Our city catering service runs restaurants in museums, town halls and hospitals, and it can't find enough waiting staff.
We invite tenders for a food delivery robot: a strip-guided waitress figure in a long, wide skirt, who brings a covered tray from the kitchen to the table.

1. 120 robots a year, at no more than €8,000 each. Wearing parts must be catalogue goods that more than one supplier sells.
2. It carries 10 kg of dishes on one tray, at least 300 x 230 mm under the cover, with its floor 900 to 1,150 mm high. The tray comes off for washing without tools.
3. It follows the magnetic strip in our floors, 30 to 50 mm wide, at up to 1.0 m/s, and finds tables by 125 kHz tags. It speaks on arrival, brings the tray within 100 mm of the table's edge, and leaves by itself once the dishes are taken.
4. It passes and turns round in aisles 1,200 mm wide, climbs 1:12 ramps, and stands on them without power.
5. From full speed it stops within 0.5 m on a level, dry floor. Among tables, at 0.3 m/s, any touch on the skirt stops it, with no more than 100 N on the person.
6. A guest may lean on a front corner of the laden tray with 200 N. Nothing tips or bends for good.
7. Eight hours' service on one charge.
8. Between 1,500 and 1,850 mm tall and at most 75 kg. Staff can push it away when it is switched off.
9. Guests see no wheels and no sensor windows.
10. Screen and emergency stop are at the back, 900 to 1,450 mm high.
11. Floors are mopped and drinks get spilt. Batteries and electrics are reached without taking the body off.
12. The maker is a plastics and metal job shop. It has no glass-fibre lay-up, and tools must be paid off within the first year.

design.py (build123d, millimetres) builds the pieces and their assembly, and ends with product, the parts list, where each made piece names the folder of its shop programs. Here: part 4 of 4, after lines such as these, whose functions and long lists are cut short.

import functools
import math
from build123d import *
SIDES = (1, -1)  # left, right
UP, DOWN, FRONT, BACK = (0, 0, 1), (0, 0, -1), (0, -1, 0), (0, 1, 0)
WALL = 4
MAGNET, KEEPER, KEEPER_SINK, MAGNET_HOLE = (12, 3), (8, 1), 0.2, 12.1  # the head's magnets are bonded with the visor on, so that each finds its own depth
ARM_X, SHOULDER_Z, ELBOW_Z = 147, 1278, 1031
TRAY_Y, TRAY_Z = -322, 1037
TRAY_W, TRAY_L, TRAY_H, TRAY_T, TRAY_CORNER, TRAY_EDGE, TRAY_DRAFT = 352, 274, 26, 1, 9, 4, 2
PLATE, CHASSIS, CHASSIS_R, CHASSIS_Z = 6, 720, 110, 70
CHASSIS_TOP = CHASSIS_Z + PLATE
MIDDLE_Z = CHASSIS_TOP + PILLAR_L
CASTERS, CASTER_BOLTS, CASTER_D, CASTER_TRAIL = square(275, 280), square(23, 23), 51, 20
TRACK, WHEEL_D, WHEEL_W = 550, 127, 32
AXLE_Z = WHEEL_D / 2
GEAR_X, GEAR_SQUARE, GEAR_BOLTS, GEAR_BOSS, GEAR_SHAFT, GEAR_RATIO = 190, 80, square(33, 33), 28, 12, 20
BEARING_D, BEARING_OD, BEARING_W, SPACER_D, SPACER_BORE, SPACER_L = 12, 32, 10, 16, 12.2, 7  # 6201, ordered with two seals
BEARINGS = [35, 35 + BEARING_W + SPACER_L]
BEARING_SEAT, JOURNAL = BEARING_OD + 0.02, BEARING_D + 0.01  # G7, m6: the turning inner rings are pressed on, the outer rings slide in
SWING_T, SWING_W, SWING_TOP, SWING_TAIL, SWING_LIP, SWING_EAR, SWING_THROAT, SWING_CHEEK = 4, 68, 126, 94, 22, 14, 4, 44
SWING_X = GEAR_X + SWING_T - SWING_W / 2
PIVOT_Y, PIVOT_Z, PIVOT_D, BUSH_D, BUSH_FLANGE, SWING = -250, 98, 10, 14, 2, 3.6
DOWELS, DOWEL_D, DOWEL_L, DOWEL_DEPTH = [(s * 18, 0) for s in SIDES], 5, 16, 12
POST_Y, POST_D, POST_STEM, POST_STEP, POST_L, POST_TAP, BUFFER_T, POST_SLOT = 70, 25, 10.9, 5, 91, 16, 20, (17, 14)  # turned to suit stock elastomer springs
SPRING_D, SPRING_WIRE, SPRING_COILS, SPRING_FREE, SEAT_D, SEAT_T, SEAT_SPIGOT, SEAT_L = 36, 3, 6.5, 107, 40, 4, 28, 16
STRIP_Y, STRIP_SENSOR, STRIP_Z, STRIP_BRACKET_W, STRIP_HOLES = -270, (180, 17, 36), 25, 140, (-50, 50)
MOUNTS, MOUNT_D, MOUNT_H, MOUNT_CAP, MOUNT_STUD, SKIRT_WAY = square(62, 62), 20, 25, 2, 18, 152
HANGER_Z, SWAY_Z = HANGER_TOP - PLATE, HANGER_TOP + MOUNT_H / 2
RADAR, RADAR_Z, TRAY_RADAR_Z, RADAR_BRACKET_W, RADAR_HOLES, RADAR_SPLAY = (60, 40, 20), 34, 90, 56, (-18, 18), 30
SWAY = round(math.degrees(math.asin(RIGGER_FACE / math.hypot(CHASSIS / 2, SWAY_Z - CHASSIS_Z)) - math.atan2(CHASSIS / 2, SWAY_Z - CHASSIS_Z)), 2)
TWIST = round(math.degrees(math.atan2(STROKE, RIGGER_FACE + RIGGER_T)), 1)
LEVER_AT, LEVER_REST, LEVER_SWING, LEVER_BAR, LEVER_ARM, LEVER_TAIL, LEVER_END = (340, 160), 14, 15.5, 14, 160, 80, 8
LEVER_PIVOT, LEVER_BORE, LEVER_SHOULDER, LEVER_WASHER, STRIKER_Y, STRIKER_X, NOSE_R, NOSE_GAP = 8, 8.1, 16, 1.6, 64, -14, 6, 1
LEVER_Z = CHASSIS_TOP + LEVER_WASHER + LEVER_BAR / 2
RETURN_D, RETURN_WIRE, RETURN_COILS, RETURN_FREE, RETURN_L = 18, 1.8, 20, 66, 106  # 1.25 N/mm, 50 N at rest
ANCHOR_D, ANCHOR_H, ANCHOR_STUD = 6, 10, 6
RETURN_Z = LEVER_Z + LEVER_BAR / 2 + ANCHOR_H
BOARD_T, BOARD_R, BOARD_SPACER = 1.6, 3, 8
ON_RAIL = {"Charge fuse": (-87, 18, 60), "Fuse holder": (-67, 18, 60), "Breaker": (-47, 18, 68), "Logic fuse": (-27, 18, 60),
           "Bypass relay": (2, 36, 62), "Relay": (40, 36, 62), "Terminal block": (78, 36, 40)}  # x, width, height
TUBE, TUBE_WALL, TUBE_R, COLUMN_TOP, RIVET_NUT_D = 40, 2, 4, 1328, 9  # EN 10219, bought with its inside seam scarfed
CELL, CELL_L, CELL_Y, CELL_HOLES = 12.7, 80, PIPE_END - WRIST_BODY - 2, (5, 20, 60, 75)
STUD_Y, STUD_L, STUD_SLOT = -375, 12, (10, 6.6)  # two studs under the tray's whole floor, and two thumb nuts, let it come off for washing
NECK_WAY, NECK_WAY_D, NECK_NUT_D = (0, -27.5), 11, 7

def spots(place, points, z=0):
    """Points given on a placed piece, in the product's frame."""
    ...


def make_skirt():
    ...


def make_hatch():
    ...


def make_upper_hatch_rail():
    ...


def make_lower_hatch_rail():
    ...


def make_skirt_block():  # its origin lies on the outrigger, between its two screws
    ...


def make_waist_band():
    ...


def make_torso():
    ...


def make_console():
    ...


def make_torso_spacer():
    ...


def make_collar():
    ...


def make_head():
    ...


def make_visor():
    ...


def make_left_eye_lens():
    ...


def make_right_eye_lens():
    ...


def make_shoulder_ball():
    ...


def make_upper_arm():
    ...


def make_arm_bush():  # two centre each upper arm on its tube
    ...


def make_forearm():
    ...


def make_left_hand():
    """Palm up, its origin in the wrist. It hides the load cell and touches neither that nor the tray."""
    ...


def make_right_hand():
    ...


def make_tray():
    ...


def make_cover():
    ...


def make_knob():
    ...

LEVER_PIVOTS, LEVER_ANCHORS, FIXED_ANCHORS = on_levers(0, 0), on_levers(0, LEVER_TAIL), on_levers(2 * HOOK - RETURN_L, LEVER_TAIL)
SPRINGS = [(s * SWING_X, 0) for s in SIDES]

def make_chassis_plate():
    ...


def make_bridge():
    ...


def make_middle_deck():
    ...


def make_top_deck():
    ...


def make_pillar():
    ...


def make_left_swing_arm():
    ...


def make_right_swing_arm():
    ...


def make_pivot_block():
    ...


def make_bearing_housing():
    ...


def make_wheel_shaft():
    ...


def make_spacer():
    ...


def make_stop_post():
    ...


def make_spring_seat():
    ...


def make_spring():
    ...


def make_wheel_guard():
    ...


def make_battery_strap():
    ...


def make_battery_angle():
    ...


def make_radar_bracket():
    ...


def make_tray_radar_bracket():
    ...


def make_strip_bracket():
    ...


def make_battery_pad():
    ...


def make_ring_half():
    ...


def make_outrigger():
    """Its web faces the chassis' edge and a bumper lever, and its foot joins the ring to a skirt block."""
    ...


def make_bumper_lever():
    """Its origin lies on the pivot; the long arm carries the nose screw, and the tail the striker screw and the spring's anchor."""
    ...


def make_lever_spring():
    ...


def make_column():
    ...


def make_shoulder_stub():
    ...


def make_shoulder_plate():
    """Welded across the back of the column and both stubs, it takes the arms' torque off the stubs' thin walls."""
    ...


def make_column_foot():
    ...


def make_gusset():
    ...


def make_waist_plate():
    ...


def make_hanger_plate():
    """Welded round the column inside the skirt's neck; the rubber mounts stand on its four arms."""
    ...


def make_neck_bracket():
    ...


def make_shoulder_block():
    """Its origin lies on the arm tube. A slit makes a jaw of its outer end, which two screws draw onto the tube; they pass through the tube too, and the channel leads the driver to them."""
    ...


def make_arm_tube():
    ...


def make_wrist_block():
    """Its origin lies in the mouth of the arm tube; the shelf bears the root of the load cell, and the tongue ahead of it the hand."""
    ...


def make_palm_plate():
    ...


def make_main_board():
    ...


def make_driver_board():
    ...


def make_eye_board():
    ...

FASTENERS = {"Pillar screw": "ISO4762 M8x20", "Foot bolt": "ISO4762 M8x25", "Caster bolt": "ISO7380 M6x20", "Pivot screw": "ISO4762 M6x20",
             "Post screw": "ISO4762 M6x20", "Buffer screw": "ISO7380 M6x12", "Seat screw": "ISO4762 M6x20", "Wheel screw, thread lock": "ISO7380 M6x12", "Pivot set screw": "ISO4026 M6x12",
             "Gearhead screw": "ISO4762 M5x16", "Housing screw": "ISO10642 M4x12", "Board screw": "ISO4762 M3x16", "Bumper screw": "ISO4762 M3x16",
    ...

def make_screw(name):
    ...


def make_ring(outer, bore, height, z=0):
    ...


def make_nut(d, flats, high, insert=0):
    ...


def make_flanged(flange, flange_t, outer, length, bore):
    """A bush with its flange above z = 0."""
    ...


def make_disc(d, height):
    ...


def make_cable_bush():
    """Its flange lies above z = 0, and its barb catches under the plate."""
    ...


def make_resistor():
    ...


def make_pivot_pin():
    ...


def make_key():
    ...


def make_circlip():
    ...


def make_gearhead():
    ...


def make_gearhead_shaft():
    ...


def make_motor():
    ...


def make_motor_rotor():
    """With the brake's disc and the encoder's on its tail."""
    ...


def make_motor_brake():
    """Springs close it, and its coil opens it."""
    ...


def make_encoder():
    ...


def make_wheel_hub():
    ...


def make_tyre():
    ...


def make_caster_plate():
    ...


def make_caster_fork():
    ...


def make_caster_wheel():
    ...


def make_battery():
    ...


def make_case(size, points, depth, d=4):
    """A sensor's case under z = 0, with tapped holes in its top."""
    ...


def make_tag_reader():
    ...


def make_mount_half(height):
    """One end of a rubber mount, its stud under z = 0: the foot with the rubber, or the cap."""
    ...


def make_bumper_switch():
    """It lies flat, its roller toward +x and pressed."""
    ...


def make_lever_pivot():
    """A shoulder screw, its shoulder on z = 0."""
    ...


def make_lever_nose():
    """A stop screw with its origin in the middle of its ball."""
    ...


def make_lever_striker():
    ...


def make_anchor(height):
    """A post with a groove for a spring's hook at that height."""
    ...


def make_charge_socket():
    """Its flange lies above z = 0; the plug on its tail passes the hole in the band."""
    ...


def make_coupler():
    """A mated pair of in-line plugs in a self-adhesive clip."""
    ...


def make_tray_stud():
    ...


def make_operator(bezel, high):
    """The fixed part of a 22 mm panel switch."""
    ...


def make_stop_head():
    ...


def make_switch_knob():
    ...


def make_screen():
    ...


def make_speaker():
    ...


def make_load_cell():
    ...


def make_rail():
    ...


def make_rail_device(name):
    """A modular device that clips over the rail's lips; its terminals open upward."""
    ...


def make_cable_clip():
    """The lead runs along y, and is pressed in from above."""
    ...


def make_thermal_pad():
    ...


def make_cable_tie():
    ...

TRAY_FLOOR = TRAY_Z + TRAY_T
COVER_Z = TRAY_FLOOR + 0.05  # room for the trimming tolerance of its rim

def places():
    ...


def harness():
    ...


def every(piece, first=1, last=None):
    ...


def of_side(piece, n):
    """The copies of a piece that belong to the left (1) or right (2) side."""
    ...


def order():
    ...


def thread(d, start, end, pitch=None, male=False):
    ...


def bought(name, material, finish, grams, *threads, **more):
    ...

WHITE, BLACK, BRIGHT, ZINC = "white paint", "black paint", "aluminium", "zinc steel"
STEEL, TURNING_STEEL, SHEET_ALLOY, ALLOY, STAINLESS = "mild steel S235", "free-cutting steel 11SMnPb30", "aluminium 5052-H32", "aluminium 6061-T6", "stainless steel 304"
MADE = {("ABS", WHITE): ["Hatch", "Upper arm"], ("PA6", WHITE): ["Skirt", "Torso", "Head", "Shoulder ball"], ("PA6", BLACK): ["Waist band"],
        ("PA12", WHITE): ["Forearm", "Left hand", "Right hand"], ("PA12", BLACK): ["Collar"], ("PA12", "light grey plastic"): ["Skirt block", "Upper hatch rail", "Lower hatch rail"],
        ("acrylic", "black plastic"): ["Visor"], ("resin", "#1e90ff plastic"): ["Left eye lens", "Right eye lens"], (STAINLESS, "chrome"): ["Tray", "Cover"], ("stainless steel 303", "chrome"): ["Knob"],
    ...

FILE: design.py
def pieces():
    motor = "DC servo gear motor 24 V 60 W 3000 rpm, 20:1 planetary gearbox, power-off brake 0.3 N m (24 V, 4 W), 500-line encoder, suppressed"
    mount = "rubber-metal mount 20 x 25, two studs M6 x 18, 55 Shore A"
    caster, wheel = "swivel plate caster 51 mm, 40 kg", "drive wheel 127 x 32, polyurethane on aluminium, 12 mm keyed bore"
    stop, switch = "emergency stop button 22 mm, latching, normally closed, 24 V 3 A", "selector switch 22 mm, three positions, the left one sprung back, 24 V 5 A"
    m22 = thread(22, (0, 0, 0), (0, 0, -16), 1, True)
    catalogue = {**FASTENERS, "Mount nut": "ISO7040 M6", "Skirt washer": "ISO7089 M5", "Foot nut": "ISO7040 M8", "Band washer": "ISO7089 M5", "Torso washer": "ISO7089 M6",
                 "Lever washer": "NYLON M8", "Lever striker": "ISO4017 M6x25", "Nose nut": "ISO4035 M6", "Striker nut": "ISO4035 M6",
                 "Skirt insert": "INSERT M5x8", "Hatch insert": "INSERT M5x8", "Console insert": "INSERT M3x4", "Socket insert": "INSERT M3x4", "Eye board insert": "INSERT M3x4",
                 "Head magnet": "MAGNET 12x3", "Visor magnet": "MAGNET 8x1", "Bearing inner ring": "BEARING 6201", "Bearing outer ring": "BEARING 6201"}
    return {
        **{name: {"folder": name.lower().replace(" ", "_"), "material": material, "finish": finish} for (material, finish), names in MADE.items() for name in names},
        **{name: {"bought": size} for name, size in catalogue.items()},
        "Knob screw": {"bought": FASTENERS["Knob screw"], "material": "stainless steel", "finish": "stainless steel"},
        **{name: bought("ISO8752 5x16", "spring steel", "blackened steel", 1.4) for name in ("Spring pin", "Lever stop pin")},
        "Tray stud": bought("weld stud ISO 13918 PT M4x12", STAINLESS, "stainless steel", 1.3, thread(4, (0, 0, -0.8), (0, 0, -STUD_L), male=True)),
        "Thumb nut": bought("knurled nut DIN 467 M4", "stainless steel", "stainless steel", 5, thread(4, (0, 0, 0), (0, 0, 4))),
        "Gearhead": bought(motor, "aluminium", "dark grey paint", 620, *(thread(5, (x, y, 0), (x, y, -16)) for x, y in GEAR_BOLTS)), "Gearhead shaft": bought(motor, "steel", "steel", 190),
        "Motor": bought(motor, "steel", BLACK, 850), "Motor rotor": bought(motor, "steel", "copper", 400), "Motor brake": bought(motor, "steel", ZINC, 210), "Encoder": bought(motor, "ABS", "black plastic", 40),
        "Wheel hub": bought(wheel, "aluminium", BRIGHT, 290), "Tyre": bought(wheel, "polyurethane", "#b5651d plastic", 165),
        "Caster plate": bought(caster, "steel", ZINC, 100), "Caster fork": bought(caster, "steel", ZINC, 90), "Caster wheel": bought(caster, "polyurethane", "grey plastic", 48),
        "Key": bought("parallel key DIN 6885 A 4x4x16", "steel", "steel", 2), "Circlip": bought("circlip DIN 472 32x1.2", "spring steel", "blackened steel", 2.4, flexible=True),
        "Pivot bush": bought("sintered bronze flanged bush 10 x 14 x 6", "bronze", "bronze", 5), "Pivot pin": bought("ground hinge pin 10 f7 x 70, chamfered", "steel", "steel", 43),
        **{name: bought("washer DIN 440 M6", "steel", ZINC, 5) for name in ("Wheel washer", "Buffer washer", "Mount washer")},
        "Cable bush": bought("nylon snap bush for a 38 mm hole", "PA6", "black plastic", 4), **{name: bought("nylon spacer 3.2 x 6 x 8", "PA6", "white plastic", 0.2) for name in ("Board spacer", "Eye board spacer")},
        **{name: bought("flush rivet nut M6", "steel", ZINC, 4, thread(6, (0, 0, 0), (0, 0, -14))) for name in ("Rivet nut", "Caster rivet nut")},
        "Head rivet nut": bought("flush rivet nut M5", "steel", ZINC, 2, thread(5, (0, 0, 0), (0, 0, -12))),
        "Cable tie": bought("cable tie 4.8 x 250", "PA6", "white plastic", 1.3, flexible=True), "Cable clip": bought("self-adhesive cable clip for a 2 mm lead", "PA6", "white plastic", 0.5),
        "Thermal pad": bought("thermal gap pad 36 x 28 x 9, 3 W/m K, 30 Shore 00, insulating, self-adhesive", "silicone", "grey rubber", 27),
        "Buffer": bought("elastomer spring 25 x 20, bore 10.5, 70 Shore A", "rubber", "black rubber", 10),
        "Battery": bought("sealed lead-acid traction battery 12 V 20 Ah at the two-hour rate", "ABS", "black plastic", 7000),
        "Strip sensor": bought("magnetic guide sensor 24 V 1 W, 16 points, RS-485", "ABS", "black plastic", 180, *(thread(4, (x, 0, 0), (x, 0, -9)) for x in STRIP_HOLES)),
        "Tag reader": bought("RFID tag reader 125 kHz 5 V 0.5 W", "ABS", "dark grey plastic", 130),
        "Radar sensor": bought("60 GHz radar obstacle sensor 24 V 1 W, 120 x 80 degrees, 0.1 to 3 m, gives range and bearing, RS-485", "ABS", "black plastic", 70, *(thread(4, (x, 0, 0), (x, 0, -9)) for x in RADAR_HOLES)),
        "Bumper switch": bought("micro switch V3 with short roller lever, normally open, 24 V 3 A", "PBT", "black plastic", 7),
        "Lever pivot": bought("shoulder screw ISO 7379 8 x 16, M6", "steel", "blackened steel", 13, thread(6, (0, 0, 0), (0, 0, -11), male=True)),
        "Lever nose": bought("stop screw M6 x 25 with an acetal ball of 12", "steel", ZINC, 7, thread(6, (0, 0, -5), (0, 0, -30), male=True)),
        **{name: bought(f"grooved anchor post for a tension spring, M5, {size}", "steel", ZINC, grams, thread(5, (0, 0, 0), (0, 0, -ANCHOR_STUD), male=True))
           for name, size, grams in (("Lever anchor", "short", 5), ("Spring anchor", "long", 11))},
        "Rubber mount": bought(mount, "rubber", "black rubber", 16, thread(6, (0, 0, 0), (0, 0, -MOUNT_STUD), male=True)),
        "Mount cap": bought(mount, "steel", ZINC, 8, thread(6, (0, 0, 0), (0, 0, -MOUNT_STUD), male=True)),
        "Cell connector": bought("in-line connector pair, 4 poles, keyed, in a self-adhesive clip", "PA6", "white plastic", 4),
        "Eye connector": bought("in-line connector pair, 2 poles, keyed, in a self-adhesive clip", "PA6", "white plastic", 3),
        "Charge socket": bought("XLR charging socket with a plug-in tail, 3 poles, 50 V 6 A", "zinc", "nickel", 30),
        "Switch nut": bought("panel nut M22 x 1", "brass", "nickel", 9, thread(22, (0, 0, 0), (0, 0, 4), 1)),
        "Stop switch": bought(stop, "PA6", "yellow plastic", 28, m22), "Stop button": bought(stop, "PA6", "red plastic", 12),
        "Power switch": bought(switch, "PA6", "dark grey plastic", 26, m22), "Switch knob": bought(switch, "PA6", "black plastic", 3),
        "Touch screen": bought("serial touch screen 4.3 inch, 5 V 2 W", "ABS", "black plastic", 140), "Speaker": bought("loudspeaker 36 mm, 8 ohm 2 W", "steel", "blackened steel", 25),
        "Load cell": bought("bar load cell 100 kg, alloy steel, potted, 80 x 12.7 x 12.7", "steel", "nickel", 80, *(thread(5, (0, -y, 0), (0, -y, CELL)) for y in CELL_HOLES)),
        "Rail": bought("top-hat rail EN 60715 35 x 7.5 x 240", "steel", ZINC, 80),
        "Fuse holder": bought("rail fuse holder with 20 A fuse", "PA6", "light grey plastic", 60), "Breaker": bought("DC circuit breaker 16 A", "PA6", "white plastic", 110),
        **{name: bought("power relay, 24 V 1.5 W coil, 40 A changeover contact", "PA6", "light grey plastic", 150) for name in ("Relay", "Bypass relay")},
        "Logic fuse": bought("rail fuse holder with 2 A fuse", "PA6", "light grey plastic", 60), "Terminal block": bought("rail terminal block, 8 ways, 32 A", "PA6", "blue plastic", 60),
        "Charge fuse": bought("rail fuse holder with 5 A fuse", "PA6", "light grey plastic", 60), "Brake resistor": bought("aluminium-housed resistor 0.68 ohm, 50 W", "aluminium", "gold", 32),
        "Precharge resistor": bought("aluminium-housed resistor 68 ohm, 50 W", "aluminium", "gold", 32),
    }


def bodies():
    moving = {}
    for n, side in enumerate(("left", "right"), 1):
        of = lambda *names: [copy for name in names for copy in of_side(name, n)]
        moving[f"{side} swing arm"] = [f"{side.title()} swing arm-1", f"Spring seat-{n}", f"Seat screw-{n}",
                                       *of("Pivot bush", "Gearhead", "Motor", "Motor brake", "Encoder", "Gearhead screw", "Bearing housing", "Housing screw", "Bearing outer ring", "Circlip")]
        moving[f"{side} wheel"] = of("Gearhead shaft", "Wheel shaft", "Key", "Bearing inner ring", "Spacer", "Wheel hub", "Tyre", "Wheel washer", "Wheel screw, thread lock")
        moving[f"{side} rotor"] = of("Motor rotor")
    for n in range(1, 5):
        moving[f"caster fork {n}"], moving[f"caster wheel {n}"] = [f"Caster fork-{n}"], [f"Caster wheel-{n}"]
        moving[f"bumper lever {n}"] = [f"{name}-{n}" for name in ("Bumper lever", "Lever nose", "Nose nut", "Lever striker", "Striker nut", "Lever anchor")]
    hung = ("Skirt", "Skirt block", "Skirt insert", "Skirt washer", "Skirt screw", "Outrigger", "Ring half", "Hatch", "Upper hatch rail", "Lower hatch rail", "Hatch screw", "Hatch insert", "Mount cap", "Mount washer")
    moving["skirt"] = [*(copy for name in hung for copy in every(name)), *every("Mount nut", 5)]
    return {"frame": ["Chassis plate-1"], **moving, "cover": ["Cover-1", "Knob-1", "Knob screw-1"]}


def joints():
    hinge = lambda name, on, moves, point, axis=(1, 0, 0), **more: {"name": name, "type": "hinge", "on": on, "moves": moves, "at": list(point), "axis": list(axis), **more}
    out = []
    for s, side in zip(SIDES, ("left", "right")):
        arm = f"{side} swing arm"
        out += [hinge(f"{side} suspension", "frame", arm, (s * SWING_X, PIVOT_Y, PIVOT_Z), range=[-SWING, SWING]),
                hinge(f"{side} wheel", arm, f"{side} wheel", (s * TRACK / 2, 0, AXLE_Z)), hinge(f"{side} rotor", arm, f"{side} rotor", (s * (GEAR_X - 80), 0, AXLE_Z))]
    for n, (x, y) in enumerate(CASTERS, 1):
        out += [hinge(f"caster swivel {n}", "frame", f"caster fork {n}", (x, y, CHASSIS_Z - 10), UP), hinge(f"caster wheel {n}", f"caster fork {n}", f"caster wheel {n}", (x, y + CASTER_TRAIL, CASTER_D / 2))]
    out += [hinge(f"bumper lever {n}", "frame", f"bumper lever {n}", (*point, LEVER_Z), UP, range=[-LEVER_SWING, 0]) for n, point in enumerate(LEVER_PIVOTS, 1)]
    out.append({"name": "skirt", "type": "ball", "on": "frame", "moves": "skirt", "at": [0, 0, SWAY_Z], "axis": list(UP), "holds_by": "load",  # the four rubber mounts bend as one ball joint
                "range": {"tilt": [-SWAY, SWAY], "lean": [-SWAY, SWAY], "turn": [-TWIST, TWIST]}})
    return [*out, {"name": "cover", "type": "slide", "on": "frame", "moves": "cover", "at": [0, TRAY_Y, COVER_Z], "axis": list(UP), "range": [0, 160], "loose": True, "holds_by": "hand"}]


def joins():
    each = lambda copies, hosts, how: [[copy, hosts[k * len(hosts) // len(copies)], how] for k, copy in enumerate(copies)]
    return [*each(["Column foot-1", "Hanger plate-1", "Waist plate-1", *every("Gusset"), *every("Shoulder stub")], ["Column-1"], "weld"), *each(every("Gusset"), ["Column foot-1"], "weld"),  # MIG fillets
            *each(["Column-1", *every("Shoulder stub")], ["Shoulder plate-1"], "weld"),
            *([f"Outrigger-{a}", f"Ring half-{b}", "weld"] for a, b in ((1, 1), (2, 1), (4, 1), (2, 2), (3, 2), (4, 2))),
            *each(every("Pivot bush"), ["Left swing arm-1", "Right swing arm-1"], "press"), *each(every("Bearing inner ring"), every("Wheel shaft"), "press"),
            *each(every("Spring pin"), every("Pivot block"), "press"), *each(every("Circlip"), every("Bearing housing"), "snap"), *each(every("Buffer"), every("Stop post") * 2, "press"),
            *each(every("Key")[::2], every("Gearhead shaft"), "press"),  # tight keyways, P9
            *each(every("Cable bush"), ["Chassis plate-1", "Middle deck-1", "Middle deck-1", "Top deck-1", "Top deck-1", "Waist plate-1", "Hanger plate-1"], "snap"),
            *each(every("Lever stop pin"), ["Chassis plate-1"], "press"), *each(every("Arm tube"), every("Shoulder block"), "clamp"),
            *each([f"{name}-1" for name in ON_RAIL], ["Rail-1"], "snap"), *each(every("Cable tie"), ["Column-1"], "tie"), *each(every("Battery pad"), every("Battery strap"), "glue"),
            *each(every("Skirt insert"), every("Skirt block"), "press"), *each(every("Hatch insert"), ["Lower hatch rail-1", "Upper hatch rail-1", "Lower hatch rail-2", "Upper hatch rail-2"], "press"),
            *each(every("Eye board insert"), ["Head-1"], "press"), *each(every("Console insert"), ["Torso-1"], "press"), *each(every("Socket insert"), ["Waist band-1"], "press"),
            *each(every("Head rivet nut"), ["Head-1"], "crimp"), ["Rivet nut-1", "Column-1", "crimp"], *each(every("Caster rivet nut"), ["Chassis plate-1"], "crimp"),
            *each([*every("Skirt block"), *every("Lower hatch rail"), *every("Upper hatch rail")], ["Skirt-1"], "glue"), ["Speaker-1", "Console-1", "glue"], ["Collar-1", "Torso-1", "rests"],
            *each(["Left eye lens-1", "Right eye lens-1", *every("Visor magnet")], ["Visor-1"], "glue"), *each(every("Head magnet"), ["Head-1"], "glue"), *each(every("Visor magnet"), every("Head magnet"), "magnet"),
            *each(every("Upper arm"), every("Shoulder ball"), "glue"), *each(every("Arm bush"), every("Arm tube"), "press"), *each(every("Arm bush"), every("Upper arm"), "press"),
            *each([*every("Cell connector"), "Eye connector-1"], ["Column-1"], "glue"), *each(every("Cable clip"), ["Chassis plate-1"], "glue"), *each(every("Thermal pad"), ["Middle deck-1"], "glue"),
            *each(every("Tray stud"), ["Tray-1"], "weld")]  # by capacitor discharge, which leaves the food side unmarked


def copies(name, piece=None):
    piece = piece or make_screw(name)
    return [place * piece for place in PLACES[name]]


if __name__ == "__main__":
    PLACES = places()
    insert, small_insert, rivet_nut = make_ring(6, 5, 8, -8), make_ring(4, 3, WALL, -WALL), make_ring(RIVET_NUT_D, 6, 14, -14)
    washer, small_washer, spring_pin, lock_nut = make_ring(22, 6.6, 2), make_ring(10, 5.3, 1), make_ring(DOWEL_D, 3.4, DOWEL_L), make_nut(6, 10, 3)
    assembly = Compound(children=[
        *copies("Chassis plate", make_chassis_plate()),  # Chassis plate
        *copies("Bridge", make_bridge()),  # Bridge
        *copies("Bridge screw"),  # Bridge screw
        *copies("Middle deck", make_middle_deck()),  # Middle deck
        *copies("Top deck", make_top_deck()),  # Top deck
        *copies("Pillar", make_pillar()),  # Pillar
        *copies("Pillar screw"),  # Pillar screw
        *copies("Cable bush", make_cable_bush()),  # Cable bush
        *copies("Caster plate", make_caster_plate()),  # Caster plate
        *copies("Caster fork", make_caster_fork()),  # Caster fork
        *copies("Caster wheel", make_caster_wheel()),  # Caster wheel
        *copies("Caster bolt"),  # Caster bolt
        *copies("Caster rivet nut", rivet_nut),  # Caster rivet nut
        *copies("Left swing arm", make_left_swing_arm()),  # Left swing arm
        *copies("Right swing arm", make_right_swing_arm()),  # Right swing arm
        *copies("Pivot block", make_pivot_block()),  # Pivot block
        *copies("Pivot screw"),  # Pivot screw
        *copies("Spring pin", spring_pin),  # Spring pin
        *copies("Pivot bush", make_flanged(18, BUSH_FLANGE, BUSH_D + 0.04, SWING_T, PIVOT_D + 0.05)),  # Pivot bush
        *copies("Pivot pin", make_pivot_pin()),  # Pivot pin
        *copies("Pivot set screw"),  # Pivot set screw
        *copies("Gearhead", make_gearhead()),  # Gearhead
        *copies("Gearhead shaft", make_gearhead_shaft()),  # Gearhead shaft
        *copies("Motor", make_motor()),  # Motor
        *copies("Motor rotor", make_motor_rotor()),  # Motor rotor
        *copies("Motor brake", make_motor_brake()),  # Motor brake
        *copies("Encoder", make_encoder()),  # Encoder
        *copies("Bearing housing", make_bearing_housing()),  # Bearing housing
        *copies("Wheel shaft", make_wheel_shaft()),  # Wheel shaft
        *copies("Key", make_key()),  # Key
        *copies("Gearhead screw"),  # Gearhead screw
        *copies("Housing screw"),  # Housing screw
        *copies("Bearing inner ring", make_ring(18.4, BEARING_D, BEARING_W)),  # Bearing inner ring
        *copies("Bearing outer ring", make_ring(BEARING_OD, 19, BEARING_W)),  # Bearing outer ring
        *copies("Spacer", make_spacer()),  # Spacer
        *copies("Circlip", make_circlip()),  # Circlip
        *copies("Wheel hub", make_wheel_hub()),  # Wheel hub
        *copies("Tyre", make_tyre()),  # Tyre
        *copies("Wheel washer", washer),  # Wheel washer
        *copies("Wheel screw, thread lock"),  # Wheel screw, thread lock
        *copies("Spring", make_spring()),  # Spring
        *copies("Spring seat", make_spring_seat()),  # Spring seat
        *copies("Seat screw"),  # Seat screw
        *copies("Stop post", make_stop_post()),  # Stop post
        *copies("Post screw"),  # Post screw
        *copies("Buffer", make_ring(POST_D, POST_STEM - 0.4, BUFFER_T)),  # Buffer
        *copies("Buffer washer", washer),  # Buffer washer
        *copies("Buffer screw"),  # Buffer screw
        *copies("Wheel guard", make_wheel_guard()),  # Wheel guard
        *copies("Guard screw"),  # Guard screw
        *copies("Battery", make_battery()),  # Battery
        *copies("Battery angle", make_battery_angle()),  # Battery angle
        *copies("Angle screw"),  # Angle screw
        *copies("Battery strap", make_battery_strap()),  # Battery strap
        *copies("Battery pad", make_battery_pad()),  # Battery pad
        *copies("Strap screw"),  # Strap screw
        *copies("Strip bracket", make_strip_bracket()),  # Strip bracket
        *copies("Strip sensor", make_case((STRIP_SENSOR[0], STRIP_SENSOR[2], STRIP_SENSOR[1]), [(x, 0) for x in STRIP_HOLES], 9)),  # Strip sensor
        *copies("Strip sensor screw"),  # Strip sensor screw
        *copies("Radar bracket", make_radar_bracket()),  # Radar bracket
        *copies("Tray radar bracket", make_tray_radar_bracket()),  # Tray radar bracket
        *copies("Radar sensor", make_case(RADAR, [(x, 0) for x in RADAR_HOLES], 9)),  # Radar sensor
        *copies("Radar screw"),  # Radar screw
        *copies("Bracket screw"),  # Bracket screw
        *copies("Tag reader", make_tag_reader()),  # Tag reader
        *copies("Reader screw"),  # Reader screw
        *copies("Outrigger", make_outrigger()),  # Outrigger
        *copies("Ring half", make_ring_half()),  # Ring half
        *copies("Rubber mount", make_mount_half(MOUNT_H - MOUNT_CAP)),  # Rubber mount
        *copies("Mount cap", make_mount_half(MOUNT_CAP)),  # Mount cap
        *copies("Mount washer", washer),  # Mount washer
        *copies("Mount nut", make_nut(6, 10, 5.2, 1.8)),  # Mount nut
        *copies("Bumper lever", make_bumper_lever()),  # Bumper lever
        *copies("Lever pivot", make_lever_pivot()),  # Lever pivot
        *copies("Lever washer", make_ring(16, 8.4, LEVER_WASHER)),  # Lever washer
        *copies("Lever stop pin", spring_pin),  # Lever stop pin
        *copies("Lever nose", make_lever_nose()),  # Lever nose
        *copies("Nose nut", lock_nut),  # Nose nut
        *copies("Lever striker", make_lever_striker()),  # Lever striker
        *copies("Striker nut", lock_nut),  # Striker nut
        *copies("Lever anchor", make_anchor(ANCHOR_H)),  # Lever anchor
        *copies("Spring anchor", make_anchor(RETURN_Z - CHASSIS_TOP)),  # Spring anchor
        *copies("Lever spring", make_lever_spring()),  # Lever spring
        *copies("Bumper switch", make_bumper_switch()),  # Bumper switch
        *copies("Bumper screw"),  # Bumper screw
        *copies("Cable clip", make_cable_clip()),  # Cable clip
        *copies("Main board", make_main_board()),  # Main board
        *copies("Driver board", make_driver_board()),  # Driver board
        *copies("Thermal pad", make_thermal_pad()),  # Thermal pad
        *copies("Board spacer", make_ring(6, 3.2, BOARD_SPACER)),  # Board spacer
        *copies("Board screw"),  # Board screw
        *copies("Brake resistor", make_resistor()),  # Brake resistor
        *copies("Precharge resistor", make_resistor()),  # Precharge resistor
        *copies("Resistor screw"),  # Resistor screw
        *copies("Rail", make_rail()),  # Rail
        *copies("Rail screw"),  # Rail screw
        *copies("Fuse holder", make_rail_device("Fuse holder")),  # Fuse holder
        *copies("Breaker", make_rail_device("Breaker")),  # Breaker
        *copies("Logic fuse", make_rail_device("Logic fuse")),  # Logic fuse
        *copies("Relay", make_rail_device("Relay")),  # Relay
        *copies("Bypass relay", make_rail_device("Bypass relay")),  # Bypass relay
        *copies("Terminal block", make_rail_device("Terminal block")),  # Terminal block
        *copies("Charge fuse", make_rail_device("Charge fuse")),  # Charge fuse
        *copies("Column", make_column()),  # Column
        *copies("Column foot", make_column_foot()),  # Column foot
        *copies("Hanger plate", make_hanger_plate()),  # Hanger plate
        *copies("Waist plate", make_waist_plate()),  # Waist plate
        *copies("Gusset", make_gusset()),  # Gusset
        *copies("Shoulder stub", make_shoulder_stub()),  # Shoulder stub
        *copies("Shoulder plate", make_shoulder_plate()),  # Shoulder plate
        *copies("Foot bolt"),  # Foot bolt
        *copies("Foot nut", make_nut(8, 13, 6.8, 2.4)),  # Foot nut
        *copies("Cable tie", make_cable_tie()),  # Cable tie
        *copies("Cell connector", make_coupler()),  # Cell connector
        *copies("Eye connector", make_coupler()),  # Eye connector
        *copies("Skirt", make_skirt()),  # Skirt
        *copies("Skirt block", make_skirt_block()),  # Skirt block
        *copies("Skirt insert", insert),  # Skirt insert
        *copies("Skirt washer", small_washer),  # Skirt washer
        *copies("Skirt screw"),  # Skirt screw
        *copies("Hatch", make_hatch()),  # Hatch
        *copies("Upper hatch rail", make_upper_hatch_rail()),  # Upper hatch rail
        *copies("Lower hatch rail", make_lower_hatch_rail()),  # Lower hatch rail
        *copies("Hatch screw"),  # Hatch screw
        *copies("Hatch insert", insert),  # Hatch insert
        *copies("Waist band", make_waist_band()),  # Waist band
        *copies("Band washer", small_washer),  # Band washer
        *copies("Band screw"),  # Band screw
        *copies("Charge socket", make_charge_socket()),  # Charge socket
        *copies("Socket insert", small_insert),  # Socket insert
        *copies("Socket screw"),  # Socket screw
        *copies("Torso", make_torso()),  # Torso
        *copies("Rivet nut", rivet_nut),  # Rivet nut
        *copies("Torso spacer", make_torso_spacer()),  # Torso spacer
        *copies("Torso washer", make_ring(12, 6.4, 1.6)),  # Torso washer
        *copies("Torso screw"),  # Torso screw
        *copies("Console", make_console()),  # Console
        *copies("Console insert", small_insert),  # Console insert
        *copies("Console screw"),  # Console screw
        *copies("Speaker", make_speaker()),  # Speaker
        *copies("Touch screen", make_screen()),  # Touch screen
        *copies("Screen screw"),  # Screen screw
        *copies("Stop switch", make_operator(44, 8)),  # Stop switch
        *copies("Stop button", make_stop_head()),  # Stop button
        *copies("Power switch", make_operator(29, 5)),  # Power switch
        *copies("Switch knob", make_switch_knob()),  # Switch knob
        *copies("Switch nut", make_nut(22, 27, 4)),  # Switch nut
        *copies("Neck bracket", make_neck_bracket()),  # Neck bracket
        *copies("Collar", make_collar()),  # Collar
        *copies("Head", make_head()),  # Head
        *copies("Visor", make_visor()),  # Visor
        *copies("Left eye lens", make_left_eye_lens()),  # Left eye lens
        *copies("Right eye lens", make_right_eye_lens()),  # Right eye lens
        *copies("Visor magnet", make_disc(*KEEPER)),  # Visor magnet
        *copies("Head magnet", make_disc(*MAGNET)),  # Head magnet
        *copies("Head rivet nut", make_ring(NECK_NUT_D, 5, 12, -12)),  # Head rivet nut
        *copies("Head screw"),  # Head screw
        *copies("Eye board", make_eye_board()),  # Eye board
        *copies("Eye board insert", small_insert),  # Eye board insert
        *copies("Eye board spacer", make_ring(6, 3.2, BOARD_SPACER)),  # Eye board spacer
        *copies("Eye board screw"),  # Eye board screw
        *copies("Shoulder ball", make_shoulder_ball()),  # Shoulder ball
        *copies("Shoulder block", make_shoulder_block()),  # Shoulder block
        *copies("Stub screw"),  # Stub screw
        *copies("Shoulder screw"),  # Shoulder screw
        *copies("Arm tube", make_arm_tube()),  # Arm tube
        *copies("Arm bush", make_arm_bush()),  # Arm bush
        *copies("Upper arm", make_upper_arm()),  # Upper arm
        *copies("Forearm", make_forearm()),  # Forearm
        *copies("Wrist block", make_wrist_block()),  # Wrist block
        *copies("Wrist screw"),  # Wrist screw
        *copies("Load cell", make_load_cell()),  # Load cell
        *copies("Cell screw"),  # Cell screw
        *copies("Palm plate", make_palm_plate()),  # Palm plate
        *copies("Palm screw"),  # Palm screw
        *copies("Left hand", make_left_hand()),  # Left hand
        *copies("Right hand", make_right_hand()),  # Right hand
        *copies("Hand screw"),  # Hand screw
        *copies("Tray", make_tray()),  # Tray
        *copies("Tray stud", make_tray_stud()),  # Tray stud
        *copies("Thumb nut", make_ring(16, 4, 4)),  # Thumb nut
        *copies("Cover", make_cover()),  # Cover
        *copies("Knob", make_knob()),  # Knob
        *copies("Knob screw"),  # Knob screw
    ])

    # Supply rails
    #   24 V, 20 A: two batteries in series, through the fuse and the breaker. The charge socket feeds them 3 A through the charge fuse and the fuse.
    #   24 V drive rail, 13 A peak: from the breaker through the contacts of bypass relay and relay, in series, to both driver boards. The precharge resistor lies across the first:
    #     the relay closes on 0.4 A, and the bypass relay only once the main board reads the rail within 2 V of the battery, by a wire that starts with 10 kilohm at the relay's terminal.
    #     The dropped relay lays the rail on the brake resistor, 38 A at most.
    #   24 V logic rail, 1 A: from the breaker through the 2 A logic fuse and the power switch to the main board, the strip sensor, the radars, both relays' coils and both brakes.
    #   5 V, 2 A: the main board's converter, for screen, tag reader, encoders, eyes and speaker. 3.3 V, 0.1 A: its controller and the load cells.
    # Drivers and inputs. Sockets of unlike voltage are of unlike size.
    #   Each motor: one driver board, 3.3 A rated and 6.5 A peak, by a two-core lead through the middle deck; in service it brakes by shorting the motor.
    #   Each brake: 0.17 A from a socket of its own on the main board, which opens it only while the robot drives. It holds 6 N m at the wheel, and a 1:12 ramp asks 2 of the laden robot.
    #     Held in its left position, the power switch opens both brakes with all else off, so that staff can push the robot.
    #   Encoders, driver signals, strip sensor, tag reader, radars: one socket each on the main board, by leads through the decks' bushes; the tray's radar by the loom.
    #   The radars blank out skirt, hands and tray, and watch a lane along the strip that is 50 wider than the skirt on each side, 1,055 in all, so that the robot passes an aisle of 1,200.
    #     Anything in the lane within 1 m ahead of hem or tray slows it to 0.3 m/s, and within 0.4 m stops it; what stands beside the lane doesn't. Among the tables the tags hold it to 0.3 m/s.
    #     At a table's tag it docks at 0.1 m/s, from which it stands in 10, with a field of 50 all round: it turns in a circle of 1,135 to face the table, and brings the tray within 70 of the table's edge.
    #   Load cells, screen, eyes, speaker, power switch, charge inhibit: one socket each, by the loom up the column. The leads of arms and head part at connectors behind the console;
    #     a cell's lead is drawn through its arm on the bench before its plug is crimped on.
    #   Stop button and the four bumper switches: all in series with both coils and both brakes, so that each cuts the drive rail twice, drops the brakes and leaves the logic on. Clamps of 15 V make
    #     the coils let go quickly. The motors also brake through the bridges' diodes into the resistor. Either relay alone cuts the drives. Each start begins with the precharge; a welded contact shows
    #     in the rail's voltage then, and the main board refuses to go on.
    # Service: main board, fuses, relays, drivers and batteries through the rear hatch; the front radars through the front one; skirt switches through both; wheels, gear motors, casters, floor sensors and the bumper's nose screws from below; the eye board behind the visor.
    product = {
        "name": "Restaurant waitress robot",
        "yearly": 120,
        "pieces": pieces(),
        "bodies": bodies(),
        "joins": joins(),
        "joints": joints(),
        "stops": [*({"joint": f"{side} suspension", "at": end * SWING, "between": [f"{side.title()} swing arm-1", f"Buffer-{n + 1 + end}"]} for n, side in enumerate(("left", "right"), 1) for end in (-1, 1)),
                  *({"joint": f"bumper lever {n}", "at": angle, "between": [f"Bumper lever-{n}", f"Lever stop pin-{n + k}"]} for n in range(1, 5) for angle, k in ((0, 0), (-LEVER_SWING, 4))),
                  {"joint": "cover", "at": 0, "between": ["Cover-1", "Tray-1"]}],
        "followers": [{"joint": f"bumper lever {n}", "between": [f"Lever nose-{n}", f"Outrigger-{n}"], "toward": 1} for n in range(1, 5)],
        "couples": [{"follows": f"{side} rotor", "drive": f"{side} wheel", "ratio": GEAR_RATIO, "between": [f"Motor rotor-{n}", f"Gearhead shaft-{n}"], "unit": True} for n, side in enumerate(("left", "right"), 1)],
        "springs": [*({"copy": f"Spring-{n}", "from": [f"{side} swing arm", [*SPRINGS[n - 1], SWING_TOP + SEAT_T]], "to": ["frame", [*SPRINGS[n - 1], MIDDLE_Z - SEAT_T]]} for n, side in enumerate(("left", "right"), 1)),
                    *({"copy": f"Lever spring-{n}", "from": [f"bumper lever {n}", list(start)], "to": ["frame", list(end)]}
                      for n, place in enumerate(PLACES["Lever spring"], 1) for start, end in [[spots(place, [(0, 0)], z)[0] for z in (0, RETURN_L)]])],
        "drives": [{"joint": f"{side} wheel", "by": [f"Motor-{n}", f"Motor rotor-{n}"], "rated": 3, "peak": 6, "speed": 900, "brake": True} for n, side in enumerate(("left", "right"), 1)],
        "rolls": {"along": list(FRONT), "wheels": [["left wheel", "Tyre-1"], ["right wheel", "Tyre-2"], *([f"caster wheel {n}", f"Caster wheel-{n}"] for n in range(1, 5))]},
        "tools": [{"on": "Tray-1", "at": [0, TRAY_Y, TRAY_FLOOR], "payload_kg": 10}],
        "carries": [{"on": ["Tray-1"], "newtons": 100}],

        "tolerances": {"Wheel shaft": {"features": [{"at": [-JOURNAL / 2, 0, BEARINGS[0] + BEARING_W / 2], "size": "js6"}]},
                       "Bearing housing": {"features": [{"at": [BEARING_SEAT / 2, 0, BEARINGS[0] + BEARING_W / 2], "size": "JS7"}]}},
        "cables": harness(),
        "order": order(),
        "show": [{"light": True, "seconds": 0.4}, {"move": {"roll": 400}, "seconds": 1},
                 *({"move": {"roll": roll, "left suspension": lift, "right suspension": lift}, "seconds": 0.4} for roll, lift in ((560, 2.5), (720, 0))),
                 {"move": {"cover": 140}, "seconds": 1}, {"move": {"cover": 0}, "seconds": 1},
                 {"move": {"roll": 600, **{f"caster swivel {n}": 180 for n in range(1, 5)}}, "seconds": 0.7}, {"move": {"roll": 0}, "seconds": 1.4}],
        "spec": {"grams": 61000, "size": [955, 955, 1666], "volts": 24, "watts": 50, "run_hours": 8,
                 "loads": [{"on": "Tray-1", "newtons": 200, "way": list(DOWN), "at": [ARM_X, TRAY_Y - TRAY_L / 2, TRAY_Z + TRAY_H]}]},  # a guest leans on one corner
    }
